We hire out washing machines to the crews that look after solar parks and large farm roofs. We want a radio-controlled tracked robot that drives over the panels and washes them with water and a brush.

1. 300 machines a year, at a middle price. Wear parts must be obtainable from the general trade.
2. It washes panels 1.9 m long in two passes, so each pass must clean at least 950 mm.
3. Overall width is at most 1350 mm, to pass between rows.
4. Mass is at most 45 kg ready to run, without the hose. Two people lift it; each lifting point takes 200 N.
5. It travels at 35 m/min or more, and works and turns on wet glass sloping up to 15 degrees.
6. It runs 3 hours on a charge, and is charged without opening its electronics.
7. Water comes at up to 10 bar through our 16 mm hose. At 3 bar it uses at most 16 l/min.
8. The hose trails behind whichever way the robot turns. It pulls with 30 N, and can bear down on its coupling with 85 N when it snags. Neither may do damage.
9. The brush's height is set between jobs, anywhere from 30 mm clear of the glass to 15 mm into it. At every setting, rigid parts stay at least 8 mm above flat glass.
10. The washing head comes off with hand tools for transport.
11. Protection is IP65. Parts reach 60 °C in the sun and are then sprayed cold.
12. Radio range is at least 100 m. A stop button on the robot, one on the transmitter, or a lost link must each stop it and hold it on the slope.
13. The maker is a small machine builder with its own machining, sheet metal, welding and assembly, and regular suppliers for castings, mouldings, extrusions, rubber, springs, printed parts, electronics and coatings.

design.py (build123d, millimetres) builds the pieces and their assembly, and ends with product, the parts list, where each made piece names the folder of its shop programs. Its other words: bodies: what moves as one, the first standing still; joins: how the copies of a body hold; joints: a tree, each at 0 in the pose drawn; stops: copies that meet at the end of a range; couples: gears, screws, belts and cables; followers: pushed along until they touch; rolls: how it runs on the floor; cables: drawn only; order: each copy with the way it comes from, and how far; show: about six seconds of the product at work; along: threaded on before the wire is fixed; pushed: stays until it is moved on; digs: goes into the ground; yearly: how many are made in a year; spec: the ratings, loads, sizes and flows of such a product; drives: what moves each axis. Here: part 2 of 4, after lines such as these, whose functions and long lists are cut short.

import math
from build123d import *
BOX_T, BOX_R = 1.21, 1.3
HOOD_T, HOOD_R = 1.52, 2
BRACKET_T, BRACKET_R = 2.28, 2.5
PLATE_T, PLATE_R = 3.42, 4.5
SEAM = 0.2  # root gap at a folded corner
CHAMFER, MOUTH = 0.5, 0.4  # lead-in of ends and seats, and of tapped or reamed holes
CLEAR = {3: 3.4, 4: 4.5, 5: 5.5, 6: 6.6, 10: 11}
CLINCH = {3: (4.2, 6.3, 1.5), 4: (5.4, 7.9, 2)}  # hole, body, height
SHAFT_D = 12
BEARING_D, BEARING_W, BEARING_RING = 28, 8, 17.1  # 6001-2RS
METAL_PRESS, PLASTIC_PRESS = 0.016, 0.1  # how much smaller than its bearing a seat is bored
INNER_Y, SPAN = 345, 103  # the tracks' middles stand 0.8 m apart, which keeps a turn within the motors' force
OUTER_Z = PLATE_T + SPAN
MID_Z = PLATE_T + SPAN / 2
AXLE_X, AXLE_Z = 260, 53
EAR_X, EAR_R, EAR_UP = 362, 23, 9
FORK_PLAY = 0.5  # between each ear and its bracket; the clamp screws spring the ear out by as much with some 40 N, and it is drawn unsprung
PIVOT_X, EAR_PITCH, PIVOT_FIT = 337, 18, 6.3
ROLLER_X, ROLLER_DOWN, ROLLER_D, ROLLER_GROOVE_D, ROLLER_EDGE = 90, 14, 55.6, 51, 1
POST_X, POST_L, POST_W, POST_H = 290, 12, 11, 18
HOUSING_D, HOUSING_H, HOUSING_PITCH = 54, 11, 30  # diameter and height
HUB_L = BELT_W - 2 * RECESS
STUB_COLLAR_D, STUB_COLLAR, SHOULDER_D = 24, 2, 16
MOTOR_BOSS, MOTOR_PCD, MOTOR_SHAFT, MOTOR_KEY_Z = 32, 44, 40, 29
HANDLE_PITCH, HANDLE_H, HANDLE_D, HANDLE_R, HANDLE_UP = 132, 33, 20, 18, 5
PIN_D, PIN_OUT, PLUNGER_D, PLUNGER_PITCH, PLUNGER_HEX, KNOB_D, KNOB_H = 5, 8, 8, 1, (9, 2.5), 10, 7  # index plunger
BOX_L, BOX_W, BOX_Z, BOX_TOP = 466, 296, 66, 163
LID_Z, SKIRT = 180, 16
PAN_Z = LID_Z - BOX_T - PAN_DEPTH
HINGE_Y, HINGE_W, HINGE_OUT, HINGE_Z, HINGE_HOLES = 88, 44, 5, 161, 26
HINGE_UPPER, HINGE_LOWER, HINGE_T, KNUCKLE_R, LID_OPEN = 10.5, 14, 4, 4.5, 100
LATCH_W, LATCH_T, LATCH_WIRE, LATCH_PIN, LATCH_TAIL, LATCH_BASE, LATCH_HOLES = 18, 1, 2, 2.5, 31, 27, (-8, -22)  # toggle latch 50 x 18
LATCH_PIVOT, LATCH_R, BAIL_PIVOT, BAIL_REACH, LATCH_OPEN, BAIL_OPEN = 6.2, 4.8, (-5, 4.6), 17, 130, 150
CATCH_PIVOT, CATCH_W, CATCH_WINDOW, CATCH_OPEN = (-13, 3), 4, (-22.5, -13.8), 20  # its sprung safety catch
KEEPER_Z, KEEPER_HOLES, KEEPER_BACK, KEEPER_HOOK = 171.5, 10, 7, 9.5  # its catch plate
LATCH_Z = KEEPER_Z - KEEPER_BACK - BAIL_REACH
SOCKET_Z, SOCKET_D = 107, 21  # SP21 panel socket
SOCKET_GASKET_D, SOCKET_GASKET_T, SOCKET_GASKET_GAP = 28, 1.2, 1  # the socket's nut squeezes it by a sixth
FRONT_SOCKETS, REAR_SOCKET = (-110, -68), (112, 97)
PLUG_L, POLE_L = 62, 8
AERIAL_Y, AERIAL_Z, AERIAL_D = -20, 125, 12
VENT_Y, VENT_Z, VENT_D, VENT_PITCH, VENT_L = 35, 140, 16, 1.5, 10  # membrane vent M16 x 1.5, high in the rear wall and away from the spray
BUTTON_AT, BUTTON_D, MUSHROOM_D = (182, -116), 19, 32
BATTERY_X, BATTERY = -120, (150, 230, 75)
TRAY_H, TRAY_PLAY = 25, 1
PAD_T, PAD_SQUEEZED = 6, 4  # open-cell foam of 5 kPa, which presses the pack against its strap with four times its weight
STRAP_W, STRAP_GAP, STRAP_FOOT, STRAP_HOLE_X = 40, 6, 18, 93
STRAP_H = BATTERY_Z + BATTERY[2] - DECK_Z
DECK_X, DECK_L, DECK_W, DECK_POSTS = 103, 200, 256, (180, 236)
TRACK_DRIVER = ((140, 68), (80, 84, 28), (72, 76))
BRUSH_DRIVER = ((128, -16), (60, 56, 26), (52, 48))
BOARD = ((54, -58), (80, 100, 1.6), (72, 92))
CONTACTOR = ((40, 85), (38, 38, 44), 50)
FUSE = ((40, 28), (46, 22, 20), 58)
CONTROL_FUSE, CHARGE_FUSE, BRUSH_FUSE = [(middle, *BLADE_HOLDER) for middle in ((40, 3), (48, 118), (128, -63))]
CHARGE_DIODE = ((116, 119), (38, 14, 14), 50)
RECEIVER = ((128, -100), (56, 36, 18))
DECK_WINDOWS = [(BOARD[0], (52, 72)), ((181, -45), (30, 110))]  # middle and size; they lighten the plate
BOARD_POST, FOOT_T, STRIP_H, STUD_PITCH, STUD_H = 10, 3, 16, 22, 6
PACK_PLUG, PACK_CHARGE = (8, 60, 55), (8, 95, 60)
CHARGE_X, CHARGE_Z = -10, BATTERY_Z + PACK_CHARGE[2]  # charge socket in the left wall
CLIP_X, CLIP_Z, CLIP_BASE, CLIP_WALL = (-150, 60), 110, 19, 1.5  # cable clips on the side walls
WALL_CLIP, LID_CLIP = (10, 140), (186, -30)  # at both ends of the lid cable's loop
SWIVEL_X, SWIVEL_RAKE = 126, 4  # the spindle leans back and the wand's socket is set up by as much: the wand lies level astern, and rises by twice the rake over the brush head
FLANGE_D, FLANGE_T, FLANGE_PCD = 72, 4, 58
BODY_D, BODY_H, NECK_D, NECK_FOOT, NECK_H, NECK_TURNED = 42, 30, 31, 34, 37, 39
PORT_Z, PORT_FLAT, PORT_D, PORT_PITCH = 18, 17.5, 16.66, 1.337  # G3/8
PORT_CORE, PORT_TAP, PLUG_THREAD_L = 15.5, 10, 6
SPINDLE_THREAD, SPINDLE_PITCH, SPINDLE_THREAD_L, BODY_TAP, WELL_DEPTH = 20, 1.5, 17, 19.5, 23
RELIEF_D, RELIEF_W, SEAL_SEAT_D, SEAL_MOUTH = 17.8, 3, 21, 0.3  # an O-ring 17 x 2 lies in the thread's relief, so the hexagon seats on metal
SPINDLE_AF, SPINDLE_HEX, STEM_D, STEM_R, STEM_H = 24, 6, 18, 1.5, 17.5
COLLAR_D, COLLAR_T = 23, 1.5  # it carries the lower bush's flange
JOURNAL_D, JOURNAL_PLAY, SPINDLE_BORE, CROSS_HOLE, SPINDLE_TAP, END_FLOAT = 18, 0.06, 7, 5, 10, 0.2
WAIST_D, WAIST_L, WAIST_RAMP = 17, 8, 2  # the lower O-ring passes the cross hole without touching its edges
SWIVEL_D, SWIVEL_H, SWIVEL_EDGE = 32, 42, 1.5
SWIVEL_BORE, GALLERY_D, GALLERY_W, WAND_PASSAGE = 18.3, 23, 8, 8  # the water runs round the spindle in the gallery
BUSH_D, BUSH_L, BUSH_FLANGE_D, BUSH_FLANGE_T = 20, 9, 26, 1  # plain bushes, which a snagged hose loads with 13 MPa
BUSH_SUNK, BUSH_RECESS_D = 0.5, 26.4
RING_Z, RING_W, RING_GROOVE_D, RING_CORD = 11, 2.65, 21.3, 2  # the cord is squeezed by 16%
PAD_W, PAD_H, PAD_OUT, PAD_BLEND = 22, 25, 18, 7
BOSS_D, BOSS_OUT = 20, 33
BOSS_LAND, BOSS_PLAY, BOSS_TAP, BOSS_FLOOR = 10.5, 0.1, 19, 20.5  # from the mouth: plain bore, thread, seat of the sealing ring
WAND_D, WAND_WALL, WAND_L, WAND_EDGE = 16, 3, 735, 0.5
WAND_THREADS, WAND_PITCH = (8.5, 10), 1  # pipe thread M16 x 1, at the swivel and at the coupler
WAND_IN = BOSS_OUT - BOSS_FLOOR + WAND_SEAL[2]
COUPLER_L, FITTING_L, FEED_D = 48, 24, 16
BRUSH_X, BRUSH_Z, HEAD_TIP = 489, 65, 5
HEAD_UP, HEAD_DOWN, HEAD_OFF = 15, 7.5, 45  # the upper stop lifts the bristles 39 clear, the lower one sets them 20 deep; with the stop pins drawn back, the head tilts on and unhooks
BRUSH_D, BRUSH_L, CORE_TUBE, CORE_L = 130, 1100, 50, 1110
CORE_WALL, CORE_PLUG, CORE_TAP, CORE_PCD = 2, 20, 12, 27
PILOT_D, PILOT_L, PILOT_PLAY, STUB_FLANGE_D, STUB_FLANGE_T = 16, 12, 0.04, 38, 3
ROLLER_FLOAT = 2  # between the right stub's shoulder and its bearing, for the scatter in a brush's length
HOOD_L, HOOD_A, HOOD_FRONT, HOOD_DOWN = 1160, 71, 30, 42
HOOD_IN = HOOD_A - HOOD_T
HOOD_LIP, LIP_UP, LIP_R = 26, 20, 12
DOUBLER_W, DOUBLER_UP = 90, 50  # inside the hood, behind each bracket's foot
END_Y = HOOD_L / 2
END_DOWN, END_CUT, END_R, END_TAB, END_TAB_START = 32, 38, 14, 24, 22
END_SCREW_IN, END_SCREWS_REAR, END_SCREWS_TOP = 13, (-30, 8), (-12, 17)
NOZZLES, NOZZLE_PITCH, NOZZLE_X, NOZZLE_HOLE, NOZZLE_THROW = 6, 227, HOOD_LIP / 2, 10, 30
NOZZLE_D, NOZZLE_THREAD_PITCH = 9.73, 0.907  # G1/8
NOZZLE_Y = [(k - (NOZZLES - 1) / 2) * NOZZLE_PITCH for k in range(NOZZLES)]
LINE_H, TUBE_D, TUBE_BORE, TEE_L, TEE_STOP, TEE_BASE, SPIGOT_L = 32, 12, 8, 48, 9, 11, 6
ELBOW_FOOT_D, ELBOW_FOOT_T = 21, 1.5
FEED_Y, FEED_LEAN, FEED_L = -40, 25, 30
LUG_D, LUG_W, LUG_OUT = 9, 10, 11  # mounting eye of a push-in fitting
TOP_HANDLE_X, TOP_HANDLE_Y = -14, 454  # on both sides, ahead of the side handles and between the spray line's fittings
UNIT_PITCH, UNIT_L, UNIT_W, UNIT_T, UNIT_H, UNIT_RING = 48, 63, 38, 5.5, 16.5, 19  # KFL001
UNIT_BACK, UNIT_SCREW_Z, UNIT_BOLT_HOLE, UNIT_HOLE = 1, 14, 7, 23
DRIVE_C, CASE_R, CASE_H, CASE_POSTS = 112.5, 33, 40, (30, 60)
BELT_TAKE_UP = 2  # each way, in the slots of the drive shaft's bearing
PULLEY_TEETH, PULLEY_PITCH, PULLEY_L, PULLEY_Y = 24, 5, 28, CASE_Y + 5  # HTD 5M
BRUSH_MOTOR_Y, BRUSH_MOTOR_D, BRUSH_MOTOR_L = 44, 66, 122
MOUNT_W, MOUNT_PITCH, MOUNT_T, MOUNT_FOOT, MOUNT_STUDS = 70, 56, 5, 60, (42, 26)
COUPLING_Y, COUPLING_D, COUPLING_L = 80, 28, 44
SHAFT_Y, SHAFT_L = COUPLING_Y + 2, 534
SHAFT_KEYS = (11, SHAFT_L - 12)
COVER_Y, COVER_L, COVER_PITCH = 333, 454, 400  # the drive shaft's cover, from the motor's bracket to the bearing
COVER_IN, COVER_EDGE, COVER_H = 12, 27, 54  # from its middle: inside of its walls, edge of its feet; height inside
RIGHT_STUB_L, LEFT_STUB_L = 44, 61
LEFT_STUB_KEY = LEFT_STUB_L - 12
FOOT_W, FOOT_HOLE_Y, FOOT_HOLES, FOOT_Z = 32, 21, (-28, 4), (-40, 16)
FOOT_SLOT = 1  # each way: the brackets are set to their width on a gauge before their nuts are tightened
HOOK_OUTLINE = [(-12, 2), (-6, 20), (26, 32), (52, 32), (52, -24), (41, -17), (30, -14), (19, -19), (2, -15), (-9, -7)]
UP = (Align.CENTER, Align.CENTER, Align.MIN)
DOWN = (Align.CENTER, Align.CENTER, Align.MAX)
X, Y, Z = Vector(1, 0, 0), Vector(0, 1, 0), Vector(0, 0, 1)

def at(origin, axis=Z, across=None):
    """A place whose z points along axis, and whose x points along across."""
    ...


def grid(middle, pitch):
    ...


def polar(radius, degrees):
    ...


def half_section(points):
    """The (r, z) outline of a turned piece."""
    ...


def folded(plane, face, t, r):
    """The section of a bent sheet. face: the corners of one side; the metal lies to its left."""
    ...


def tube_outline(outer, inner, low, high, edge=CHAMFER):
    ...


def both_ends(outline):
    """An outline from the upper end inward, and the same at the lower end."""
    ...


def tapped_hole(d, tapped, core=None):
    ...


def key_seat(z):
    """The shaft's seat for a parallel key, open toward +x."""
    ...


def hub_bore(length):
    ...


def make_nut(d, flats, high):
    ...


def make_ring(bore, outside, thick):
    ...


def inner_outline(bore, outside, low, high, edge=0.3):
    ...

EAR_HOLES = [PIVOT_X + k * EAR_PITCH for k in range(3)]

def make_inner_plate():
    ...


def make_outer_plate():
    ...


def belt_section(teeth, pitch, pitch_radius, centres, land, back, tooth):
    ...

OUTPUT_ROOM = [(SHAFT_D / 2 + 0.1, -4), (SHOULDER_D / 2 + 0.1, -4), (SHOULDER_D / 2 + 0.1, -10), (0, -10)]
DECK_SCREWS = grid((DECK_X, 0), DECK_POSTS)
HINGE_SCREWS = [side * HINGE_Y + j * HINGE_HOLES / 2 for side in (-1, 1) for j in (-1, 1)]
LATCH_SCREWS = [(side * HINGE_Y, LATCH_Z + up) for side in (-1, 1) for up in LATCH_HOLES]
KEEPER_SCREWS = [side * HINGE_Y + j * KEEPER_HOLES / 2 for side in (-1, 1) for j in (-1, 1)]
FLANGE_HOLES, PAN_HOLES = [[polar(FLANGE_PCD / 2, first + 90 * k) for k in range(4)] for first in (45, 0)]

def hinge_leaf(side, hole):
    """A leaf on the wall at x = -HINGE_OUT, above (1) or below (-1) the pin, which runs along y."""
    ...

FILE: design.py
def make_moving_leaf():
    with BuildPart() as leaf:
        add(hinge_leaf(1, HINGE_UPPER))
        with BuildSketch(Plane.XZ):  # a lug that meets the fixed leaf when the lid stands open
            with Locations(Rot(0, 0, LID_OPEN) * Pos(HINGE_T - HINGE_OUT, 0)):
                Rectangle(3.5, 7.5, align=(Align.MIN, Align.MAX))
        extrude(amount=HINGE_W / 6 - 0.2, both=True)
        Cylinder(2.05, HINGE_W, rotation=(90, 0, 0), mode=Mode.SUBTRACT)
    return leaf.part


# The toggle latch, drawn shut: x runs up the wall from the lever's pivot, z out of the wall
LEVER_W = LATCH_W - 2 * LATCH_WIRE - 2


def make_latch_base():
    wide, ear = LEVER_W - 2 * LATCH_T - 0.3, LATCH_R - LATCH_T - 0.3
    with BuildPart() as base:
        with BuildSketch(Plane.XZ):  # two ears carry the pivot
            with Locations((0, LATCH_PIVOT)):
                Circle(ear)
            Rectangle(2 * ear, LATCH_PIVOT, align=(Align.CENTER, Align.MIN))
        extrude(amount=wide / 2, both=True)
        Box(3 * ear, wide - 2 * LATCH_T, 4 * LATCH_PIVOT, mode=Mode.SUBTRACT)
        with Locations(((ear - LATCH_BASE) / 2, 0, 0)):
            Box(LATCH_BASE + ear, wide, LATCH_T, align=UP)
        with Locations(*[(x, 0, 0) for x in LATCH_HOLES]):
            Hole(1.6)
        with Locations(at((0, 0, LATCH_PIVOT), Y)):
            Cylinder(LATCH_PIN / 2, LEVER_W + 1.4)  # the rivet
            with Locations((0, 0, LEVER_W / 2 + 0.4), (0, 0, -LEVER_W / 2 - 0.4)):
                Cylinder(0.8 * LATCH_PIN, 0.6)
        with BuildSketch(Plane.XZ.offset(CATCH_W / 2 + 0.1), Plane.XZ.offset(-CATCH_W / 2 - 0.1 - LATCH_T)):  # two more carry the safety catch
            with Locations(CATCH_PIVOT):
                Circle(1.6)
                Rectangle(3.2, CATCH_PIVOT[1], align=(Align.CENTER, Align.MAX))
        extrude(amount=LATCH_T)
        with Locations(at((CATCH_PIVOT[0], 0, CATCH_PIVOT[1]), Y)):
            Cylinder(0.75, CATCH_W + LATCH_T)
    return base.part


def make_latch_catch():
    edge, top = CATCH_WINDOW[1] - 0.2, LATCH_PIVOT + LATCH_R + 0.1
    x, z = CATCH_PIVOT
    with BuildPart() as catch:  # its hook lies over the lever's web, which pushes it aside by the ramp as it shuts
        with BuildSketch(Plane.XZ):
            Polygon((x - 1.5, z), (x + 1.4, z + 0.5), (edge, top - 3), (edge, top), (edge + 1.4, top), (edge + 1.4, top + 0.6), (edge - 0.8, top + 4), (edge - 2.5, top + 4), (edge - 2, top - 2), align=None)
            with Locations(CATCH_PIVOT):
                Circle(1.6)
                Circle(0.8, mode=Mode.SUBTRACT)
        extrude(amount=CATCH_W / 2, both=True)
    return catch.part


def make_latch_lever():
    top, inside, (x, z) = LATCH_PIVOT + LATCH_R, LEVER_W - 2 * LATCH_T, BAIL_PIVOT
    with BuildPart() as lever:
        with BuildSketch(Plane.XZ):  # the flanges, deep at the pivots, and the finger tab
            with Locations((0, LATCH_PIVOT)):
                Circle(LATCH_R)
            Polygon((0, top), (-0.85 * LATCH_TAIL, top), (-LATCH_TAIL, top + 2 * LATCH_T), (-LATCH_TAIL, top + LATCH_T), (-0.85 * LATCH_TAIL, top - LATCH_T), (-0.72 * LATCH_TAIL, top - 2 * LATCH_T),
                    (x - 1, z - LATCH_WIRE), (0, LATCH_PIVOT - LATCH_R), align=None)
        extrude(amount=LEVER_W / 2, both=True)
        with Locations((0, 0, top - LATCH_T)):
            Box(3 * LATCH_TAIL, inside, top, align=DOWN, mode=Mode.SUBTRACT)
        Box(2 * LATCH_R, inside, 2 * top, align=(Align.MIN, Align.CENTER, Align.MIN), mode=Mode.SUBTRACT)
        with Locations((sum(CATCH_WINDOW) / 2, 0, top)):
            Box(CATCH_WINDOW[1] - CATCH_WINDOW[0], CATCH_W + 0.6, 4 * LATCH_T, mode=Mode.SUBTRACT)
        for place, d in (((0, 0, LATCH_PIVOT), LATCH_PIN), ((x, 0, z), LATCH_WIRE)):
            with Locations(at(place, Y)):
                Cylinder(d / 2 + 0.05, 2 * LEVER_W, mode=Mode.SUBTRACT)
    return lever.part


def make_latch_bail():
    (x, z), r, y = BAIL_PIVOT, LATCH_WIRE / 2, (LATCH_W - LATCH_WIRE) / 2
    end = BAIL_REACH + r + 0.35  # the lid is drawn as far down as the latch pulls it at dead centre; the gasket lifts it by this play
    with BuildPart() as bail:
        with BuildLine():
            path = FilletPolyline((x - 1.2 * r, -y, z), (end, -y, z), (end, y, z), (x - 1.2 * r, y, z), radius=1.3 * LATCH_WIRE)
        with BuildSketch(Plane((x - 1.2 * r, -y, z), Y, X)):
            Circle(r)
        sweep(path=path)
        with Locations(at((x, y, z), -Y), at((x, -y, z), Y)):  # the ends turn in, through the lever's flanges
            Cylinder(0.98 * r, y - LEVER_W / 2 + LATCH_T, align=UP)
    return bail.part


def make_keeper():
    curl = BAIL_PIVOT[1] + 0.75 * LATCH_WIRE
    with BuildPart() as keeper:  # the bail bears on the hook at x = 0
        with BuildSketch(Plane.XZ):
            with Locations((LATCH_WIRE, curl)):
                Circle(LATCH_WIRE + LATCH_T)
                Circle(LATCH_WIRE, mode=Mode.SUBTRACT)
                Rectangle(2 * LATCH_WIRE, 2 * LATCH_WIRE, align=(Align.MAX, Align.MIN), mode=Mode.INTERSECT)
            Polygon((0, curl), (-LATCH_T, curl), (-LATCH_T, 0.5), (-0.5, 0), (LATCH_WIRE, 0), (LATCH_WIRE, LATCH_T), (0, LATCH_T), align=None)
        extrude(amount=KEEPER_HOOK / 2, both=True)
        with BuildSketch():
            RectangleRounded(KEEPER_BACK + 4, LATCH_W, 1.5, align=(Align.MIN, Align.CENTER))
        extrude(amount=LATCH_T)
        with Locations((KEEPER_BACK, -KEEPER_HOLES / 2), (KEEPER_BACK, KEEPER_HOLES / 2)):
            Hole(1.6)
    return keeper.part


def contacts(poles, play=0):
    """The poles of an insert and its key, on the face where plug and socket meet."""
    with BuildSketch(Plane.XY.offset(16)) as face:
        for d, radius, count, first in poles:
            with PolarLocations(radius, count, first):
                Circle(d / 2 + play)
        with Locations((0, 8)):
            Rectangle(2 + 2 * play, 1.4 + 2 * play)
    return face.sketch


def make_socket(poles):
    with BuildPart() as socket:
        revolve(half_section([(0, -16), (SOCKET_D / 2, -16), (SOCKET_D / 2, SOCKET_GASKET_GAP), (13.5, SOCKET_GASKET_GAP), (13.5, 3), (10, 3), (10, 16), (0, 16)]), Axis.Z)
        extrude(contacts(poles, 0.05), -POLE_L - 1, mode=Mode.SUBTRACT)
    return socket.part


def make_socket_cap():
    with BuildPart() as cap:
        revolve(half_section([(0, 16), (10, 16), *tube_outline(26, 20, 8, 19, 1.5)[:-1], (0, 19)]), Axis.Z)
        with PolarLocations(13.3, 10):
            Box(2, 2, 19, align=UP, mode=Mode.SUBTRACT)
    return cap.part


def make_plug_body(poles, cable_d):
    entry = cable_d / 2 + 0.1
    with BuildPart() as plug:
        revolve(half_section([(0, 16), (10, 16), (10, 26), (11.5, 26), (11.5, 42), (9, 44), (9, PLUG_L - 2), (entry, PLUG_L - 2), (entry, PLUG_L - 10), (0, PLUG_L - 10)]), Axis.Z)
        extrude(contacts(poles), -POLE_L)
    return plug.part


def make_plug_rings(cable_d):
    entry = cable_d / 2 + 0.1
    with BuildPart() as rings:  # coupling ring and gland nut, both fluted
        revolve(half_section(tube_outline(28, 20, 9, 25, 1.5)), Axis.Z)
        revolve(half_section([(9, 45), (12.5, 45), (12.5, PLUG_L - 4), (9, PLUG_L), (entry, PLUG_L), (entry, PLUG_L - 2), (9, PLUG_L - 2)]), Axis.Z)
        for radius, z in ((14.3, 17), (12.8, 51)):
            with Locations((0, 0, z)):
                with PolarLocations(radius, 10):
                    Box(2, 2, 18, mode=Mode.SUBTRACT)
    return rings.part


def make_panel_unit(barrel, deep, bezel, high):
    """A round unit that sits in a panel: gauge or aerial."""
    with BuildPart() as unit:
        Cylinder(bezel / 2, high, align=UP)
        fillet(unit.edges().group_by(Axis.Z)[-1], high / 2)
        with Locations((0, 0, high)):
            Cylinder(0.36 * bezel, 0.5, align=DOWN, mode=Mode.SUBTRACT)
        Cylinder(barrel / 2, deep, align=DOWN)
    return unit.part


def make_vent():
    with BuildPart() as vent:  # the membrane shuts the bore, under a cap with openings at its side
        add(make_nut(VENT_D, 22, 4))
        revolve(half_section([(5, -VENT_L), (VENT_D / 2, -VENT_L), (VENT_D / 2, 4), (10.5, 4), (10.5, 9), (9, 10.5), (0, 10.5), (0, 3), (5, 3)]), Axis.Z)
        with Locations((0, 0, 5.5)):
            with PolarLocations(6, 6):
                Box(12, 4, 2, mode=Mode.SUBTRACT)
    return vent.part


def make_stop_button():
    barrel, head = BUTTON_D / 2, MUSHROOM_D / 2
    with BuildPart() as button:
        revolve(half_section([(0, -30), (barrel, -30), (barrel, 0), (11, 0), (11, 3), (8, 3), (8, 9), (head - 1, 10), (head, 12), (head, 15), (head - 4, 19), (0, 20)]), Axis.Z)
    return button.part


def make_battery():
    with BuildPart() as battery:
        Box(*BATTERY, align=UP)
        fillet(battery.edges(), 4)
        with Locations((BATTERY[0] / 2, *PACK_PLUG[1:])):
            Box(2 * PACK_PLUG[0], 22, 12)  # XT90 socket
        with Locations((BATTERY[0] / 2, *PACK_CHARGE[1:])):
            Box(2 * PACK_CHARGE[0], 9, 16)  # XT60 socket for the charge lead
    return battery.part


TRAY_HALF = BATTERY[1] / 2 + TRAY_PLAY + HOOD_T


def make_battery_tray():
    half = BATTERY[0] / 2 + TRAY_PLAY + HOOD_T
    with BuildPart() as tray:
        for plane, across, along in ((Plane.YZ, TRAY_HALF, half), (Plane.XZ, half, TRAY_HALF)):
            extrude(folded(plane, [(-across, TRAY_H), (-across, 0), (across, 0), (across, TRAY_H)], HOOD_T, HOOD_R), along - HOOD_T - HOOD_R, both=True)
    return tray.part


def make_battery_pad():
    with BuildPart() as pad:
        with BuildSketch():
            RectangleRounded(BATTERY[0] - 4, BATTERY[1] - 4, 5)
        extrude(amount=PAD_T)
    return pad.part


def make_battery_strap():
    side = BATTERY[0] / 2 + STRAP_GAP
    with BuildPart() as strap:
        extrude(folded(Plane.XZ, [(-side - STRAP_FOOT, 0), (-side, 0), (-side, STRAP_H), (side, STRAP_H), (side, 0), (side + STRAP_FOOT, 0)], HOOD_T, HOOD_R), STRAP_W / 2, both=True)
        with GridLocations(2 * STRAP_HOLE_X, 0, 2, 1):
            Hole(CLEAR[5] / 2)
    return strap.part


DRIVER_SCREWS = grid(TRACK_DRIVER[0], TRACK_DRIVER[2]) + grid(BRUSH_DRIVER[0], BRUSH_DRIVER[2])
LUG_SCREWS = [(x + side * pitch / 2, y) for (x, y), _, pitch in (CONTACTOR, FUSE, CONTROL_FUSE, CHARGE_FUSE, BRUSH_FUSE, CHARGE_DIODE) for side in (-1, 1)]
BOARD_SCREWS = grid(BOARD[0], BOARD[2])


def make_electronics_plate():
    with BuildPart() as plate:
        with BuildSketch():
            with Locations((DECK_X, 0)):
                RectangleRounded(DECK_L, DECK_W, 5)
            for middle, size in DECK_WINDOWS:
                with Locations(middle):
                    RectangleRounded(*size, 5, mode=Mode.SUBTRACT)
            with Locations(*DECK_SCREWS):
                Circle(CLEAR[5] / 2, mode=Mode.SUBTRACT)
            with Locations(*DRIVER_SCREWS, *LUG_SCREWS):
                Circle(1.5, mode=Mode.SUBTRACT)  # M3
            with Locations(*BOARD_SCREWS):
                Circle(CLINCH[3][0] / 2, mode=Mode.SUBTRACT)
        extrude(amount=PLATE_T)
    return plate.part


def make_control_board():
    with BuildPart() as board:
        Box(*BOARD[1], align=UP)
        with GridLocations(*BOARD[2], 2, 2):
            Hole(1.6)
    return board.part


def make_driver(size, pitch):
    long, wide, high = size
    with BuildPart() as driver:  # on a heat spreader, with terminal strips at both ends
        Box(long, wide, FOOT_T, align=UP)
        Box(long - 20, wide - 16, high, align=UP)
        Box(long, wide - 16, STRIP_H, align=UP)
        with Locations((0, 0, high)):
            with GridLocations(0, 6, 1, int(wide / 6) - 3):
                Box(long, 3, 8, align=DOWN, mode=Mode.SUBTRACT)
        with GridLocations(*pitch, 2, 2):
            Hole(CLEAR[3] / 2)
    return driver.part


def make_lugged_unit(size, pitch):
    with BuildPart() as unit:  # contactor, fuse holder or diode, with two studs on top
        Box(*size, align=UP)
        chamfer(unit.edges().group_by(Axis.Z)[-1], 1.5)
        with BuildSketch():
            SlotCenterToCenter(pitch, 11)
        extrude(amount=FOOT_T)
        with Locations((-STUD_PITCH / 2, 0, size[2]), (STUD_PITCH / 2, 0, size[2])):
            Cylinder(4, STUD_H, align=UP)
        with GridLocations(pitch, 0, 2, 1):
            Hole(CLEAR[3] / 2)
    return unit.part


def make_receiver():
    with BuildPart() as receiver:
        Box(*RECEIVER[1], align=UP)
        chamfer(receiver.edges().group_by(Axis.Z)[-1], 1.5)
    return receiver.part


# ---------------------------------------------------------------- water swivel
BODY_OUTLINE = [(0, 0), (FLANGE_D / 2, 0), (FLANGE_D / 2, FLANGE_T - CHAMFER), (FLANGE_D / 2 - CHAMFER, FLANGE_T), (BODY_D / 2, FLANGE_T), (BODY_D / 2, BODY_H),
                (NECK_D / 2, NECK_FOOT), (NECK_D / 2, NECK_TURNED), (0, NECK_TURNED)]
SPINDLE_SEAT = Location((0, 0, PORT_Z), (0, -SWIVEL_RAKE, 0)) * Pos(0, 0, NECK_H - PORT_Z)  # in the body: z along the spindle, from the neck's face
WELL_D = SPINDLE_THREAD - SPINDLE_PITCH


def make_swivel_body():
    seal, thread, core = SEAL_SEAT_D / 2, SPINDLE_THREAD / 2, WELL_D / 2
    with BuildPart() as well:
        revolve(half_section([(0, 0), (seal + SEAL_MOUTH, 0), (seal, -SEAL_MOUTH), (seal, -RELIEF_W), (thread, -RELIEF_W), (thread, -BODY_TAP), (core, -BODY_TAP), (core, -WELL_DEPTH), (0, -WELL_DEPTH - 0.3 * WELL_D)]), Axis.Z)
    with BuildPart() as body:
        revolve(half_section(BODY_OUTLINE), Axis.Z)
        with Locations(SPINDLE_SEAT):
            Cylinder(BODY_D / 2, NECK_H, align=UP, mode=Mode.SUBTRACT)
            add(well.part, mode=Mode.SUBTRACT)
        with Locations((PORT_FLAT + BODY_D / 2, 0, FLANGE_T), (-PORT_FLAT - BODY_D / 2, 0, FLANGE_T)):
            Box(BODY_D, BODY_D, NECK_H, align=UP, mode=Mode.SUBTRACT)
        with Locations(at((PORT_FLAT, 0, PORT_Z), X), at((-PORT_FLAT, 0, PORT_Z), -X)):
            add(tapped_hole(PORT_D, PORT_TAP, PORT_CORE), mode=Mode.SUBTRACT)
        with Locations(*FLANGE_HOLES):
            Hole(CLEAR[5] / 2)
    return body.part


BUSH_Z = SWIVEL_H / 2 - BUSH_SUNK  # the flanges' faces, from the head's middle
SPINDLE_PORT = STEM_H + BUSH_Z
SPINDLE_TOP = SPINDLE_PORT + BUSH_Z + END_FLOAT
SPINDLE_DRILLED = SPINDLE_PORT + 2
JOURNAL_R = (JOURNAL_D - JOURNAL_PLAY) / 2
WAIST = [(r, SPINDLE_PORT + z) for r, z in ((JOURNAL_R, -WAIST_L / 2 - WAIST_RAMP), (WAIST_D / 2, -WAIST_L / 2), (WAIST_D / 2, WAIST_L / 2), (JOURNAL_R, WAIST_L / 2 + WAIST_RAMP))]
SPINDLE_FOOT = [(SPINDLE_THREAD / 2 - 1, -SPINDLE_THREAD_L), (SPINDLE_THREAD / 2, 1 - SPINDLE_THREAD_L), (SPINDLE_THREAD / 2, -RELIEF_W), (RELIEF_D / 2, -RELIEF_W), (RELIEF_D / 2, 0)]
STEM = [(STEM_D / 2, SPINDLE_HEX), (STEM_D / 2, STEM_H - COLLAR_T)]
JOURNAL = [(COLLAR_D / 2, STEM_H), (JOURNAL_R, STEM_H), *WAIST, (JOURNAL_R, SPINDLE_TOP - 1.5), (WAIST_D / 2, SPINDLE_TOP)]


def make_swivel_spindle():
    with BuildPart() as spindle:
        with BuildSketch(Plane.XY.offset(-SPINDLE_THREAD_L)):
            RegularPolygon(SPINDLE_AF / 2, 6, major_radius=False)
        extrude(amount=SPINDLE_THREAD_L + SPINDLE_TOP)
        with BuildSketch(Plane.XZ) as section:
            Polygon((0, -SPINDLE_THREAD_L), *SPINDLE_FOOT, (SPINDLE_AF, 0), (SPINDLE_AF, SPINDLE_HEX), *STEM, (COLLAR_D / 2, STEM_H - COLLAR_T), *JOURNAL, (0, SPINDLE_TOP), align=None)
            fillet([section.vertices().sort_by_distance(root)[0] for root in STEM], STEM_R)
        revolve(axis=Axis.Z, mode=Mode.INTERSECT)
        revolve(half_section([(0, -SPINDLE_THREAD_L), (SPINDLE_BORE / 2, -SPINDLE_THREAD_L), (SPINDLE_BORE / 2, SPINDLE_DRILLED), (0, SPINDLE_DRILLED + 0.3 * SPINDLE_BORE)]), Axis.Z, mode=Mode.SUBTRACT)
        with Locations(at((0, 0, SPINDLE_PORT), Y)):
            Cylinder(CROSS_HOLE / 2, SPINDLE_AF, mode=Mode.SUBTRACT)
        with Locations((0, 0, SPINDLE_TOP)):
            add(tapped_hole(6, SPINDLE_TAP), mode=Mode.SUBTRACT)
    return spindle.part


BUSH_FIT = (BUSH_D - METAL_PRESS) / 2
BUSH_SEAT = [(BUSH_RECESS_D / 2, SWIVEL_H / 2), *[(r, BUSH_Z - down) for r, down in (
    (BUSH_RECESS_D / 2, BUSH_FLANGE_T), (BUSH_FIT + CHAMFER, BUSH_FLANGE_T), (BUSH_FIT, BUSH_FLANGE_T + CHAMFER), (BUSH_FIT, BUSH_L + 0.3),
    (SWIVEL_BORE / 2 + 0.3, BUSH_L + 0.3), (SWIVEL_BORE / 2, BUSH_L + 0.6))]]
WAND_SEAT = Rot(0, SWIVEL_RAKE, 0) * at((0, 0, 0), -X)  # in the swivel head: z along the wand


def pad_outline(reach):
    """The swivel head's plan at the height of the wand."""
    with BuildSketch() as plan:
        Circle(SWIVEL_D / 2)
        Rectangle(reach, PAD_W, align=(Align.MAX, Align.CENTER))
        fillet([v for v in plan.vertices() if 1 - reach < v.X < 0], PAD_BLEND)
    return plan.sketch


def make_swivel_head():
    end, bore = SWIVEL_H / 2, SWIVEL_BORE / 2
    land, core, passage = (WAND_D + BOSS_PLAY) / 2, (WAND_D - WAND_PITCH) / 2, WAND_PASSAGE / 2
    with BuildPart() as socket:  # M16 x 1 behind a plain bore
        revolve(half_section([(0, 0), (land + MOUTH, 0), (land, -MOUTH), (land, -BOSS_LAND), (WAND_D / 2, -BOSS_LAND), (WAND_D / 2, -BOSS_TAP), (core, -BOSS_TAP), (core, -BOSS_FLOOR),
                              (passage, -BOSS_FLOOR), (passage, -BOSS_OUT), (0, -BOSS_OUT)]), Axis.Z)
    with BuildPart() as head:
        revolve(half_section(tube_outline(SWIVEL_D, 0, -end, end, SWIVEL_EDGE)), Axis.Z)
        extrude(pad_outline(BOSS_OUT), PAD_H / 2, both=True)
        with Locations(WAND_SEAT * Pos(0, 0, PAD_OUT)):
            Cylinder(SWIVEL_D, BOSS_OUT, align=UP, mode=Mode.SUBTRACT)
        with Locations(WAND_SEAT):
            Cylinder(BOSS_D / 2, BOSS_OUT, align=UP)
        revolve(half_section(both_ends([*BUSH_SEAT, (bore, end - RING_Z), (RING_GROOVE_D / 2, end - RING_Z), (RING_GROOVE_D / 2, end - RING_Z - RING_W), (bore, end - RING_Z - RING_W)])), Axis.Z, mode=Mode.SUBTRACT)
        Cylinder(GALLERY_D / 2, GALLERY_W, mode=Mode.SUBTRACT)
        with Locations(WAND_SEAT * Pos(0, 0, BOSS_OUT)):
            add(socket.part, mode=Mode.SUBTRACT)
    return head.part


def make_wand():
    with BuildPart() as wand:
        revolve(half_section(tube_outline(WAND_D, WAND_D - 2 * WAND_WALL, 0, WAND_L, WAND_EDGE)), Axis.Z)
    return wand.part


def make_hose_coupler():
    with BuildPart() as coupler:  # nipple and quick-release sleeve
        revolve(half_section([(WAND_D / 2, -8), (10, -8), (11.5, -7), (11.5, -4), (9.5, -3), (9.5, -1), (11.5, 0), (11.5, 4), (9, 5), (9, 8), (12, 9), (12, 22), (9.5, 24), (9.5, 27), (12, 29), (12, COUPLER_L - 8),
                              (8, COUPLER_L - 8), (8, COUPLER_L - 14), (4.5, COUPLER_L - 14), (4.5, 0), (WAND_D / 2, 0)]), Axis.Z)
        with BuildSketch(Plane.XY.offset(8)):  # knurled grips
            with PolarLocations(12, 24):
                Rectangle(0.9, 0.9, rotation=45)
        extrude(amount=COUPLER_L, mode=Mode.SUBTRACT)
    return coupler.part

def make_outlet_fitting():
    with BuildPart() as fitting:
        revolve(half_section([(5, -7), (PORT_D / 2, -7), (PORT_D / 2, 0), (11, 0), (11, FITTING_L - 4), (10, FITTING_L - 4), (10, FITTING_L - 2), (FEED_D / 2 + 1, FITTING_L - 2), (FEED_D / 2 + 1, FITTING_L - 6),
                              (FEED_D / 2, FITTING_L - 6), (FEED_D / 2, 4), (5, 4)]), Axis.Z)
        with BuildSketch():
            RegularPolygon(11.5, 6, major_radius=False)
            Circle(10, mode=Mode.SUBTRACT)
        extrude(amount=7)
    return fitting.part


def make_port_plug():
    with BuildPart() as plug:
        Cylinder(11, 3, align=UP)
        Cylinder(PORT_D / 2, PLUG_THREAD_L, align=DOWN)
        with BuildSketch(Plane.XY.offset(3)):
            RegularPolygon(4, 6, major_radius=False)
        extrude(amount=-5, mode=Mode.SUBTRACT)
    return plug.part


# ---------------------------------------------------------------- brush head
HEAD = Location((BRUSH_X, 0, BRUSH_Z), (0, HEAD_TIP, 0))
ARM = at((0, 0, 0), Y, (-1, 0, 1))  # in the head: x toward the drive shaft, z to the left
HOOD_CORNER = HOOD_A * math.tan(math.radians(22.5))
LIP = Location((HOOD_FRONT, 0, HOOD_A), (0, -LIP_UP, 0))  # in the head: x along the hood's front lip, from its fold
PIVOT = (HEAD.inverse() * Pos(PIVOT_X, 0, AXLE_Z + EAR_UP)).position
BRACKET_Y = INNER_Y + PLATE_T + FORK_PLAY
FOOT_STUD_Y = BRACKET_Y + PLATE_T - FOOT_HOLE_Y
FOOT_STUDS = [(side * FOOT_STUD_Y, z) for side in (-1, 1) for z in FOOT_HOLES]
MOUNT_HOLES = grid((0, BRUSH_MOTOR_Y + MOUNT_FOOT / 2 + 5), MOUNT_STUDS)
COVER_HOLES = grid((0, COVER_Y), (MOUNT_STUDS[0], COVER_PITCH))
MOTOR_BOLTS = grid((DRIVE_C, 0), (MOUNT_PITCH, MOUNT_PITCH))
ROLLER_BOLTS = [(0, -UNIT_PITCH / 2), (0, UNIT_PITCH / 2)]
SHAFT_BOLTS = [(DRIVE_C - UNIT_PITCH / 2, 0), (DRIVE_C + UNIT_PITCH / 2, 0)]


def end_screws(side):
    y = side * (END_Y - END_SCREW_IN)
    return [at((-HOOD_A, y, z), -X) for z in END_SCREWS_REAR] + [at((x, y, HOOD_A)) for x in END_SCREWS_TOP]


def make_hood():
    edge = (LIP * Pos(HOOD_LIP, 0, 0)).position
    with BuildPart() as hood:
        extrude(folded(Plane.XZ, [(edge.X, edge.Z), (HOOD_FRONT, HOOD_A), (-HOOD_CORNER, HOOD_A), (-HOOD_A, HOOD_CORNER), (-HOOD_A, -HOOD_DOWN)], HOOD_T, HOOD_R), END_Y, both=True)
        fillet([line for line in hood.edges().group_by(Axis.X, tol_digits=0)[-1] if line.length < 2 * HOOD_T], LIP_R)
        for d, places in ((NOZZLE_HOLE, [LIP * Pos(NOZZLE_X, y, 0) for y in NOZZLE_Y]),
                          (CLEAR[4], end_screws(-1) + end_screws(1)),
                          (CLEAR[5], [at((-HOOD_A, y, z), -X) for y, z in FOOT_STUDS]),
                          (CLEAR[6], [at((TOP_HANDLE_X, side * TOP_HANDLE_Y + end * HANDLE_PITCH / 2, HOOD_A)) for side in (-1, 1) for end in (-1, 1)]),
                          (5, [ARM * at((HOOD_A, y, z), X) for y, z in MOUNT_HOLES + COVER_HOLES])):  # clinch studs
            with Locations(*places):
                Cylinder(d / 2, 4 * HOOD_T, mode=Mode.SUBTRACT)
    return hood.part


def make_hood_doubler():
    corner, (out, up) = HOOD_CORNER * HOOD_IN / HOOD_A, polar(DOUBLER_UP, 45)
    with BuildPart() as doubler:  # it leads a foot's load round the hood's rear fold
        extrude(folded(Plane.XZ, [(out - HOOD_IN, corner + up), (-HOOD_IN, corner), (-HOOD_IN, -HOOD_DOWN)], BRACKET_T, BRACKET_R), DOUBLER_W / 2, both=True)
        with Locations(*[at((-HOOD_IN, 0, z), X) for z in FOOT_HOLES]):
            Cylinder(2.5, 4 * BRACKET_T, mode=Mode.SUBTRACT)  # clinch studs
    return doubler.part


def end_plate(side):
    bend, corner = BRACKET_T + BRACKET_R, (HOOD_IN - SEAM) * math.sqrt(2)
    edge, y = HOOD_IN - bend, side * END_Y
    with BuildPart() as plate:  # its lower edge rises toward the front, where the head comes nearest to the glass
        with BuildSketch(Plane.XZ.offset(-y)) as face:
            Polygon((-edge, -HOOD_DOWN), (END_CUT - END_DOWN, -END_DOWN), (HOOD_FRONT, HOOD_FRONT - END_CUT), (HOOD_FRONT, edge), (edge - corner, edge), (-edge, corner - edge), align=None)
            fillet(face.vertices().sort_by_distance((END_CUT, -END_DOWN))[:2], END_R)
        extrude(amount=BRACKET_T, dir=Y * -side)
        tab = [(0, edge), (0, HOOD_IN), (END_TAB, HOOD_IN)][::-1]
        extrude(folded(Plane((-END_TAB_START, y, 0), Y * -side, X * -side), [*tab[:2], (0, edge - 1)], BRACKET_T, BRACKET_R), END_TAB_START + HOOD_FRONT - 3, dir=X)
        extrude(folded(Plane((0, y, END_TAB_START), Y * -side, Z * -side), [*tab[:2], (0, edge - 1)], BRACKET_T, BRACKET_R), END_TAB_START + HOOD_DOWN, dir=-Z)
        with Locations(*end_screws(side)):
            Cylinder(CLEAR[4] / 2, 8 * HOOD_T, mode=Mode.SUBTRACT)
        for d, holes in ((UNIT_HOLE, [(0, 0)]), (CLEAR[6], ROLLER_BOLTS), (CLEAR[4], [(u, 0) for u in CASE_POSTS if side > 0])):
            for u, v in holes:
                with Locations(ARM * Pos(u, v, y)):
                    Cylinder(d / 2, 4 * BRACKET_T, mode=Mode.SUBTRACT)
    return plate.part


def make_right_end_plate():
    return end_plate(-1)


def make_left_end_plate():
    return end_plate(1)


def make_left_head_bracket():
    low, high = FOOT_Z
    heel, outer = -HOOD_A - PLATE_T - PLATE_R - 1, BRACKET_Y + PLATE_T
    pin_play, screw_play = math.degrees((CLEAR[6] - PIN_D) / 2 / EAR_PITCH), math.degrees((CLEAR[6] - 6) / 4 / EAR_PITCH)
    hook = [(PIVOT.X + u, PIVOT.Z + v) for u, v in HOOK_OUTLINE]
    with BuildPart() as bracket:
        with BuildSketch(Plane.XZ.offset(-BRACKET_Y)) as face:
            Polygon(*hook[:2], (hook[2][0], high), (heel, high), (heel, low), (hook[4][0], low), *hook[5:], align=None)
            fillet([v for v in face.vertices() if v.X < heel - 1], 6)
            with Locations(Location((PIVOT.X, PIVOT.Z), HEAD_TIP)):
                with Locations((-EAR_PITCH / 2, 0)):
                    SlotCenterToCenter(EAR_PITCH, PIVOT_FIT, mode=Mode.SUBTRACT)  # notch for the pivot screw
                SlotArc(Edge.make_circle(EAR_PITCH, start_angle=pin_play - HEAD_UP, end_angle=HEAD_UP), CLEAR[6], mode=Mode.SUBTRACT)  # the stop pin ends the lift, and keeps the head hooked on
                SlotArc(Edge.make_circle(2 * EAR_PITCH, start_angle=-HEAD_OFF, end_angle=HEAD_DOWN - screw_play), CLEAR[6], mode=Mode.SUBTRACT)  # its end rests on the clamp screw at the lower stop
        extrude(amount=PLATE_T, dir=Y)
        extrude(folded(Plane.XY.offset(low), [(-HOOD_A, outer - FOOT_W), (-HOOD_A, outer), (heel, outer)], PLATE_T, PLATE_R), high - low, dir=Z)
        with BuildSketch(Plane.YZ.offset(-HOOD_A)):
            with Locations(*[(FOOT_STUD_Y, z) for z in FOOT_HOLES]):
                SlotCenterToCenter(2 * FOOT_SLOT, CLEAR[5])
        extrude(amount=-PLATE_T, mode=Mode.SUBTRACT)
    return bracket.part


def make_right_head_bracket():
    with BuildPart() as bracket:
        add(mirror(make_left_head_bracket(), Plane.XZ, mode=Mode.PRIVATE))
    return bracket.part


def make_motor_bracket():
    with BuildPart() as bracket:
        extrude(folded(Plane.XZ, [(HOOD_A, BRUSH_MOTOR_Y + MOUNT_FOOT), (HOOD_A, BRUSH_MOTOR_Y), (DRIVE_C + MOUNT_W / 2, BRUSH_MOTOR_Y)], BRACKET_T, BRACKET_R), MOUNT_W / 2, both=True)
        fillet(bracket.edges().filter_by(Axis.Z).group_by(Axis.X)[-1], 3)
        with Locations((DRIVE_C, 0, BRUSH_MOTOR_Y)):
            Cylinder(MOTOR_BOSS / 2 + 0.15, 4 * BRACKET_T, mode=Mode.SUBTRACT)
        with Locations(*[(x, y, BRUSH_MOTOR_Y) for x, y in MOTOR_BOLTS], *[at((HOOD_A, y, z), X) for y, z in MOUNT_HOLES]):
            Cylinder(CLEAR[5] / 2, 4 * BRACKET_T, mode=Mode.SUBTRACT)
    return bracket.part


def case_outline(radius):
    with BuildSketch() as outline:
        with Locations((DRIVE_C / 2, 0)):
            SlotCenterToCenter(DRIVE_C, 2 * radius)
    return outline.sketch


def make_drive_plate():
    with BuildPart() as plate:
        extrude(case_outline(CASE_R), PLATE_T)
        with Locations((0, 0), (DRIVE_C, 0)):
            Hole(UNIT_HOLE / 2)
        with Locations(*ROLLER_BOLTS):
            Hole(CLEAR[6] / 2)
        with BuildSketch():  # the upper bearing slides in these to tension the belt
            with Locations(*SHAFT_BOLTS):
                SlotCenterToCenter(2 * BELT_TAKE_UP, CLEAR[6])
        extrude(amount=PLATE_T, mode=Mode.SUBTRACT)
        with Locations(*[(x, 0) for x in CASE_POSTS]):
            Hole(CLEAR[4] / 2)
    return plate.part


def make_case_band():
    with BuildPart() as band:
        extrude(case_outline(CASE_R), CASE_H)
        extrude(case_outline(CASE_R - BOX_T), CASE_H, mode=Mode.SUBTRACT)
    return band.part


def make_case_cover():
    with BuildPart() as cover:
        extrude(case_outline(CASE_R), BOX_T)
        with Locations(*[(x, 0) for x in CASE_POSTS]):
            Hole(CLEAR[4] / 2)
    return cover.part


def make_shaft_cover():
    with BuildPart() as cover:  # x across the shaft, y along it, z away from the hood
        extrude(folded(Plane.XZ, [(-COVER_EDGE, 0), (-COVER_IN, 0), (-COVER_IN, COVER_H), (COVER_IN, COVER_H), (COVER_IN, 0), (COVER_EDGE, 0)], HOOD_T, HOOD_R), COVER_L / 2, both=True)
        with GridLocations(MOUNT_STUDS[0], COVER_PITCH, 2, 2):
            Hole(CLEAR[5] / 2)
    return cover.part


def make_drive_shaft():
    with BuildPart() as shaft:
        revolve(half_section(tube_outline(SHAFT_D, 0, 0, SHAFT_L)), Axis.Z)
        add([key_seat(z) for z in SHAFT_KEYS], mode=Mode.SUBTRACT)
    return shaft.part


RIGHT_SHOULDER = END_Y + UNIT_BACK - CORE_L / 2 - ROLLER_FLOAT
LEFT_SHOULDER = END_Y - BRACKET_T - UNIT_H - CORE_L / 2
CORE_HOLES = [polar(CORE_PCD / 2, 45 + 90 * k) for k in range(4)]


def stub_outline(shoulder, length):
    """A roller stub from the core's end at z = 0: pilot, flange, shoulder and journal."""
    pilot, r = (PILOT_D - PILOT_PLAY) / 2, STUB_FLANGE_D / 2
    return [(0, -PILOT_L), (pilot - CHAMFER, -PILOT_L), (pilot, CHAMFER - PILOT_L), (pilot, 0), (r, 0), (r, STUB_FLANGE_T), (SHOULDER_D / 2, STUB_FLANGE_T), (SHOULDER_D / 2, shoulder), (SHAFT_D / 2, shoulder),
            (SHAFT_D / 2, length - CHAMFER), (SHAFT_D / 2 - CHAMFER, length), (0, length)]


def roller_stub(shoulder, length):
    with BuildPart() as stub:
        revolve(half_section(stub_outline(shoulder, length)), Axis.Z)
        with Locations(*CORE_HOLES):
            Hole(CLEAR[4] / 2)
    return stub.part


def make_right_roller_stub():
    return roller_stub(RIGHT_SHOULDER, RIGHT_STUB_L)


def make_left_roller_stub():
    with BuildPart() as stub:
        add(roller_stub(LEFT_SHOULDER, LEFT_STUB_L))
        add(key_seat(LEFT_STUB_KEY), mode=Mode.SUBTRACT)
    return stub.part


def make_brush_core():
    with BuildPart() as core:  # a tube with a plug fast in each end
        Cylinder(CORE_TUBE / 2, CORE_L)
        Cylinder(CORE_TUBE / 2 - CORE_WALL, CORE_L - 2 * CORE_PLUG, mode=Mode.SUBTRACT)
        with Locations(at((0, 0, CORE_L / 2)), at((0, 0, -CORE_L / 2), -Z)):
            CounterSinkHole(PILOT_D / 2, PILOT_D / 2 + CHAMFER, CORE_PLUG, 90)
            with Locations(*CORE_HOLES):
                Hole(2, CORE_TAP)  # M4
    return core.part


def make_bristles(rows=44, tufts=22):
    step, pitch = 360 / tufts, BRUSH_L / rows
    with BuildPart() as row:  # a row of tufts as one star
        with BuildSketch():
            Polygon(*[polar(r, (k + turn) * step) for k in range(tufts) for r, turn in ((CORE_TUBE / 2 + 6, -0.5), (BRUSH_D / 2, -0.36), (BRUSH_D / 2, 0.36))], align=None)
            Circle(CORE_TUBE / 2, mode=Mode.SUBTRACT)
        extrude(amount=pitch / 2 - 1, both=True)
    return Part(Compound([row.part.solid().moved(Location((0, 0, (k + 0.5) * pitch - BRUSH_L / 2), (0, 0, k * step / 3))) for k in range(rows)]).wrapped)


def make_unit_housing():
    ear = (UNIT_L - UNIT_PITCH) / 2
    lean = math.degrees(math.acos((UNIT_W / 2 - ear) / (UNIT_PITCH / 2)))
    (a, b), (c, d) = polar(UNIT_W / 2, lean), polar(ear, lean)
    with BuildPart() as housing:
        with BuildSketch():
            Polygon(*[(i * x, j * y) for i, j, way in ((1, 1, 1), (-1, 1, -1), (-1, -1, 1), (1, -1, -1)) for x, y in [(c + UNIT_PITCH / 2, d), (a, b)][::way]], align=None)
            Circle(UNIT_W / 2)
            with GridLocations(UNIT_PITCH, 0, 2, 1):
                Circle(ear)
        extrude(amount=UNIT_T)
        revolve(half_section([(0, UNIT_T), (17.5, UNIT_T), (16.5, 11.5), (14, 11.5), (14, 10.5), (0, 10.5)]), Axis.Z)
        Hole(UNIT_RING / 2 + 0.1)
        with GridLocations(UNIT_PITCH, 0, 2, 1):
            Hole(UNIT_BOLT_HOLE / 2)
    return housing.part


def make_unit_ring():
    with BuildPart() as ring:
        revolve(half_section(inner_outline(SHAFT_D, UNIT_RING, UNIT_BACK, UNIT_H)), Axis.Z)
        with Locations(at((0, 0, UNIT_SCREW_Z), -Y)):
            Cylinder(2, UNIT_RING, align=UP, mode=Mode.SUBTRACT)
    return ring.part


def make_brush_motor():
    r = BRUSH_MOTOR_D / 2
    with BuildPart() as motor:
        revolve(half_section([(0, -BRUSH_MOTOR_L), (r - 1.5, -BRUSH_MOTOR_L), (r, 1.5 - BRUSH_MOTOR_L), (r, -36), (r - 0.6, -35), (r, -34), (r, 0), (MOTOR_BOSS / 2, 0), (MOTOR_BOSS / 2, 2), (0, 2)]), Axis.Z)
        with BuildSketch():
            RectangleRounded(MOUNT_W, MOUNT_W, 3)
            with GridLocations(MOUNT_PITCH, MOUNT_PITCH, 2, 2):
                Circle(CLEAR[5] / 2, mode=Mode.SUBTRACT)
        extrude(amount=-MOUNT_T)
        revolve(half_section([(0, 2), (SHAFT_D / 2 + 0.1, 2), *OUTPUT_ROOM]), Axis.Z, mode=Mode.SUBTRACT)
    return motor.part


def make_motor_gland():
    with BuildPart() as gland:
        add(make_nut(6.5, 12, 3))
        revolve(half_section([(3.25, 3), (5, 3), (5, 5), (6.5, 5), (6.5, 10), (4.5, 13), (3.25, 13)]), Axis.Z)
    return gland.part


COUPLING_SCREW = COUPLING_L / 2 - 9


def make_coupling():
    with BuildPart() as coupling:  # two hubs and a spider
        revolve(half_section(tube_outline(COUPLING_D, 0, -COUPLING_L / 2, COUPLING_L / 2, 1)), Axis.Z)
        with BuildSketch(Plane.XY.offset(-4), Plane.XY.offset(4)):
            Circle(COUPLING_D)
            Circle(COUPLING_D / 2 - 1, mode=Mode.SUBTRACT)
        extrude(amount=0.5, both=True, mode=Mode.SUBTRACT)
        with Locations((0, 0, -COUPLING_L / 2)):
            add(hub_bore(COUPLING_L), mode=Mode.SUBTRACT)
        with Locations(at((0, 0, -COUPLING_SCREW), Y), at((0, 0, COUPLING_SCREW), Y)):
            Cylinder(2.5, COUPLING_D, align=UP, mode=Mode.SUBTRACT)
    return coupling.part


PULLEY_HUB, PULLEY_FLANGE, PULLEY_FACE = 8, 1.5, 17


def make_pulley():
    with BuildPart() as pulley:
        Cylinder(13.5, PULLEY_HUB, align=UP)
        with Locations((0, 0, PULLEY_HUB), (0, 0, PULLEY_L - PULLEY_FLANGE)):
            Cylinder(21, PULLEY_FLANGE, align=UP)
        with BuildSketch(Plane.XY.offset(PULLEY_HUB + PULLEY_FLANGE)):
            Circle(18.52)
            with PolarLocations(18.52, PULLEY_TEETH, 180 / PULLEY_TEETH):
                SlotOverall(4.4, 3.3, mode=Mode.SUBTRACT)
        extrude(amount=PULLEY_FACE)
        add(hub_bore(PULLEY_L), mode=Mode.SUBTRACT)
        with Locations(at((0, 0, PULLEY_HUB / 2), Y)):
            Cylinder(2.5, PULLEY_L, align=UP, mode=Mode.SUBTRACT)
    return pulley.part


def make_brush_belt():
    teeth = PULLEY_TEETH + round(2 * DRIVE_C / PULLEY_PITCH)
    with BuildPart() as belt:
        extrude(belt_section(teeth, PULLEY_PITCH, PULLEY_TEETH * PULLEY_PITCH / (2 * math.pi), DRIVE_C, 0.55, 1.17, [(0.58, 1.94), (1.07, 1.6), (1.43, 0.97), (1.6, 0)]), 7.5, both=True)
    return belt.part


def push_in_port(length, tube=TUBE_D):
    """One arm of a push-in fitting, along z from the middle."""
    with BuildPart() as port:
        revolve(half_section([(0, 0), (7.2, 0), (7.2, 6), (tube / 2 + 3, 9), (tube / 2 + 3, length - 4), (tube / 2 + 2, length - 4), (tube / 2 + 2, length - 2), (0, length - 2)]), Axis.Z)
    return port.part


def make_fitting(arms, stem=True):
    """A push-in fitting about its middle; arms: (direction, length, tube)."""
    with BuildPart() as body:
        Sphere(7.8, rotation=(20, 30, 0))
        for way, length, tube in arms:
            with Locations(at((0, 0, 0), way)):
                add(push_in_port(length, tube))
        if stem:
            revolve(half_section([(0, 0), (6.5, 0), (6.5, -13), (7.5, -14), (7.5, TEE_BASE - LINE_H), (0, TEE_BASE - LINE_H)]), Axis.Z)
            Cylinder(3, LINE_H, align=DOWN, mode=Mode.SUBTRACT)
            with Locations((0, 0, TEE_BASE - LINE_H)):
                Cylinder(5, SPIGOT_L, align=UP, mode=Mode.SUBTRACT)
        with BuildSketch(Plane.YZ if stem else Plane((0, 0, 0), Y, Y.cross(-FEED_WAY))):  # an eye in the crook of each arm
            with Locations(*[(way.Y * (LUG_OUT + 2 * (not stem)), -LUG_OUT) for way, _, _ in arms[:2]]):
                Circle(LUG_D / 2)
                Circle(1.6, mode=Mode.SUBTRACT)
        extrude(amount=LUG_W / 2, both=True)
        Sphere(5, rotation=(20, 30, 0), mode=Mode.SUBTRACT)
        for way, length, tube in arms:
            with Locations(at((0, 0, 0), way)):
                add(port_bore(length, tube), mode=Mode.SUBTRACT)
    return body.part


def port_bore(length, tube):
    stop = TEE_STOP + tube - TUBE_D
    with BuildPart() as bore:
        revolve(half_section([(0, 2), (TUBE_BORE / 2, 2), (TUBE_BORE / 2, stop), (tube / 2, stop), (tube / 2, length - 6), (tube / 2 + 1, length - 6), (tube / 2 + 1, length), (0, length)]), Axis.Z)
    return bore.part


def make_collar(tube):
    """The release collar of a push-in port; z = 0 is the port's nominal end."""
    with BuildPart() as collar:
        revolve(half_section([(tube / 2, -6), (tube / 2 + 1, -6), (tube / 2 + 1, -2), (tube / 2 + 3.5, -2), (tube / 2 + 3.5, 0.5), (tube / 2, 0.5)]), Axis.Z)
    return collar.part


def mouths(middles, arms):
    return [middle * at(way * length, way) for middle in middles for way, length, _ in arms]


FEED_WAY = Vector(-math.sin(math.radians(FEED_LEAN)), 0, math.cos(math.radians(FEED_LEAN)))
TEE_ARMS = [(Y, TEE_L / 2, TUBE_D), (-Y, TEE_L / 2, TUBE_D)]
FEED_ARMS = [*TEE_ARMS, (FEED_WAY, FEED_L, FEED_D)]


def make_fitting_base():
    with BuildPart() as base:
        add(make_nut(6, 15, TEE_BASE))
        with Locations((0, 0, TEE_BASE)):
            add(make_ring(6, 10, SPIGOT_L))
        Cylinder(NOZZLE_D / 2, TEE_BASE - 2, align=UP, mode=Mode.SUBTRACT)
    return base.part


def make_elbow_base():
    with BuildPart() as base:  # with a wide foot on the hood's lip
        add(make_fitting_base())
        revolve(half_section(tube_outline(ELBOW_FOOT_D, NOZZLE_D, 0, ELBOW_FOOT_T)), Axis.Z)
    return base.part


def make_nozzle():
    with BuildPart() as nozzle:
        with BuildSketch():
            RegularPolygon(6, 6, major_radius=False, rotation=30)
        extrude(amount=4)
        Cylinder(4.5, 11, align=UP)
        Cylinder(NOZZLE_D / 2, 8, align=DOWN)
        with Locations((0, 0, 4.5)):
            Cylinder(2.5, 16, align=DOWN, mode=Mode.SUBTRACT)
        Cylinder(0.75, 6, align=UP, mode=Mode.SUBTRACT)
        with BuildSketch(Plane.XZ):  # the ramp throws the fan clear of the bristles, onto the glass ahead
            with Locations((-1.2, 6)):
                Polygon((0, 0), (10, 0), polar(10, 90 - NOZZLE_THROW), align=None)
        extrude(amount=5, both=True, mode=Mode.SUBTRACT)
    return nozzle.part


# ---------------------------------------------------------------- assembly
TRACKS = [Rot(0, 0, turn) * at((0, -INNER_Y, AXLE_Z), -Y) for turn in (0, 180)]  # right, left
FLIP = Rot(180, 0, 0)
DRIVES = [track * Location((-AXLE_X, 0, 0), (0, 0, 90)) for track in TRACKS]
IDLERS = [track * Pos(AXLE_X, 0, MID_Z) for track in TRACKS]
ROLLERS = [track * Pos(x, -ROLLER_DOWN, MID_Z) for track in TRACKS for x in (-ROLLER_X, ROLLER_X)]
FACES = [FLIP, Pos(0, 0, OUTER_Z + PLATE_T)]  # the free faces of a track's two plates
HOUSINGS = [track * Pos(-AXLE_X, 0, OUTER_Z - HOUSING_H) for track in TRACKS]
POSTS = [track * Pos(POST_X, 0) * face for track in TRACKS for face in FACES]
SWIVEL = Pos(SWIVEL_X, 0, LID_Z)
SPINDLE = SWIVEL * SPINDLE_SEAT
SWIVEL_HEAD = SPINDLE * Pos(0, 0, SPINDLE_PORT)
WAND = SWIVEL_HEAD * WAND_SEAT * Pos(0, 0, WAND_IN)
HINGES = [Pos(BOX_L / 2 + HINGE_OUT, side * HINGE_Y, HINGE_Z) for side in (-1, 1)]
LATCHES = [at((-BOX_L / 2, side * HINGE_Y, LATCH_Z), -X, Z) for side in (-1, 1)]
SOCKETS = [*[at((BOX_L / 2, y, SOCKET_Z), X) for y in FRONT_SOCKETS], at((-BOX_L / 2, *REAR_SOCKET), -X)]  # left track, brush, right track
CHARGE = at((CHARGE_X, BOX_W / 2, CHARGE_Z), Y)
SIDE_CLIPS = [at((x, side * (BOX_W / 2 - BOX_T), CLIP_Z), Y * -side) for side in (-1, 1) for x in CLIP_X]
LOOP_CLIPS = [at((BOX_L / 2 - BOX_T, *WALL_CLIP), -X), at((*LID_CLIP, PAN_Z), -Z, Y)]
TIE = at((356, -146, 93), (1, 0, 0.4), Y)
AERIAL = at((-BOX_L / 2, AERIAL_Y, AERIAL_Z), -X)
VENT = at((-BOX_L / 2, VENT_Y, VENT_Z), -X)
CASE = HEAD * ARM
UNITS = [CASE * at((0, 0, -END_Y), -Z, Y), CASE * at((0, 0, END_Y - BRACKET_T), -Z, Y), CASE * at((DRIVE_C, 0, END_Y), -Z)]  # roller right, roller left, drive shaft
PULLEYS = [CASE * Pos(x, 0, PULLEY_Y + PULLEY_L) * FLIP for x in (0, DRIVE_C)]  # hubs outward, so the belt runs close to the bearings
COUPLING = CASE * Pos(DRIVE_C, 0, COUPLING_Y)
BRUSH_MOTOR = CASE * Pos(DRIVE_C, 0, BRUSH_MOTOR_Y)
GLAND = BRUSH_MOTOR * Pos(0, -18, -BRUSH_MOTOR_L) * FLIP
STUBS = [CASE * Pos(0, 0, -CORE_L / 2) * FLIP, CASE * Pos(0, 0, CORE_L / 2)]  # right, left
SPRAY = HEAD * LIP * Pos(NOZZLE_X, 0, 0)
ELBOWS = [SPRAY * Location((0, y, 0), (0, 0, turn)) for y, turn in ((NOZZLE_Y[0], 0), (NOZZLE_Y[-1], 180))]
TEES = [SPRAY * Pos(0, y, 0) for y in NOZZLE_Y[1:-1]]
FEED_TEE = SPRAY * Pos(0, FEED_Y, LINE_H)
TOP_HANDLES = [HEAD * Location((TOP_HANDLE_X, side * TOP_HANDLE_Y, HOOD_A), (0, 0, 90)) for side in (-1, 1)]
SIDE_HANDLES = [track * Pos(0, HANDLE_UP, OUTER_Z + PLATE_T) for track in TRACKS]
CLAMPS = [at((x, side * (BRACKET_Y + PLATE_T), AXLE_Z + EAR_UP), Y * side) for side in (-1, 1) for x in EAR_HOLES[::2]]
BLOCKS = [at((EAR_HOLES[1], side * INNER_Y, AXLE_Z + EAR_UP), Y * -side) for side in (-1, 1)]
HINGE_SEATS = [at((BOX_L / 2, y, z), X) for z in (HINGE_Z - HINGE_LOWER, HINGE_Z + HINGE_UPPER) for y in HINGE_SCREWS]
LATCH_SEATS = [at((-BOX_L / 2, y, z), -X) for y, z in LATCH_SCREWS + [(y, KEEPER_Z) for y in KEEPER_SCREWS]]
HOOD_SEATS = [HEAD * at((-HOOD_A, y, z), -X) for y, z in FOOT_STUDS] + [CASE * at((HOOD_A, y, z), X) for y, z in MOUNT_HOLES + COVER_HOLES]
END_SEATS = [HEAD * place for side in (-1, 1) for place in end_screws(side)]
BEARING_SEATS = [hub * turn * Pos(0, 0, HUB_L / 2 - BEARING_W) for hub in IDLERS + ROLLERS for turn in (FLIP, Pos())] + [drive * Pos(0, 0, OUTER_Z - BEARING_W) for drive in DRIVES]
BOLT_SEATS = [unit * Pos(side * UNIT_PITCH / 2, 0, 0) for unit in UNITS for side in (-1, 1)]
BOLT_GRIPS = [BRACKET_T] * 2 + [BRACKET_T + PLATE_T] * 2 + [PLATE_T] * 2


def line_tube(y):
    return SPRAY * at((0, y + TEE_STOP, LINE_H), Y)


def lift(z):
    return Pos(0, 0, z)


def copies(part, places):
    return [place * part for place in places]


if __name__ == "__main__":
    assembly = Compound(children=[
        *copies(make_inner_plate(), TRACKS),  # Inner plate
        *copies(make_outer_plate(), [t * lift(OUTER_Z) for t in TRACKS]),  # Outer plate
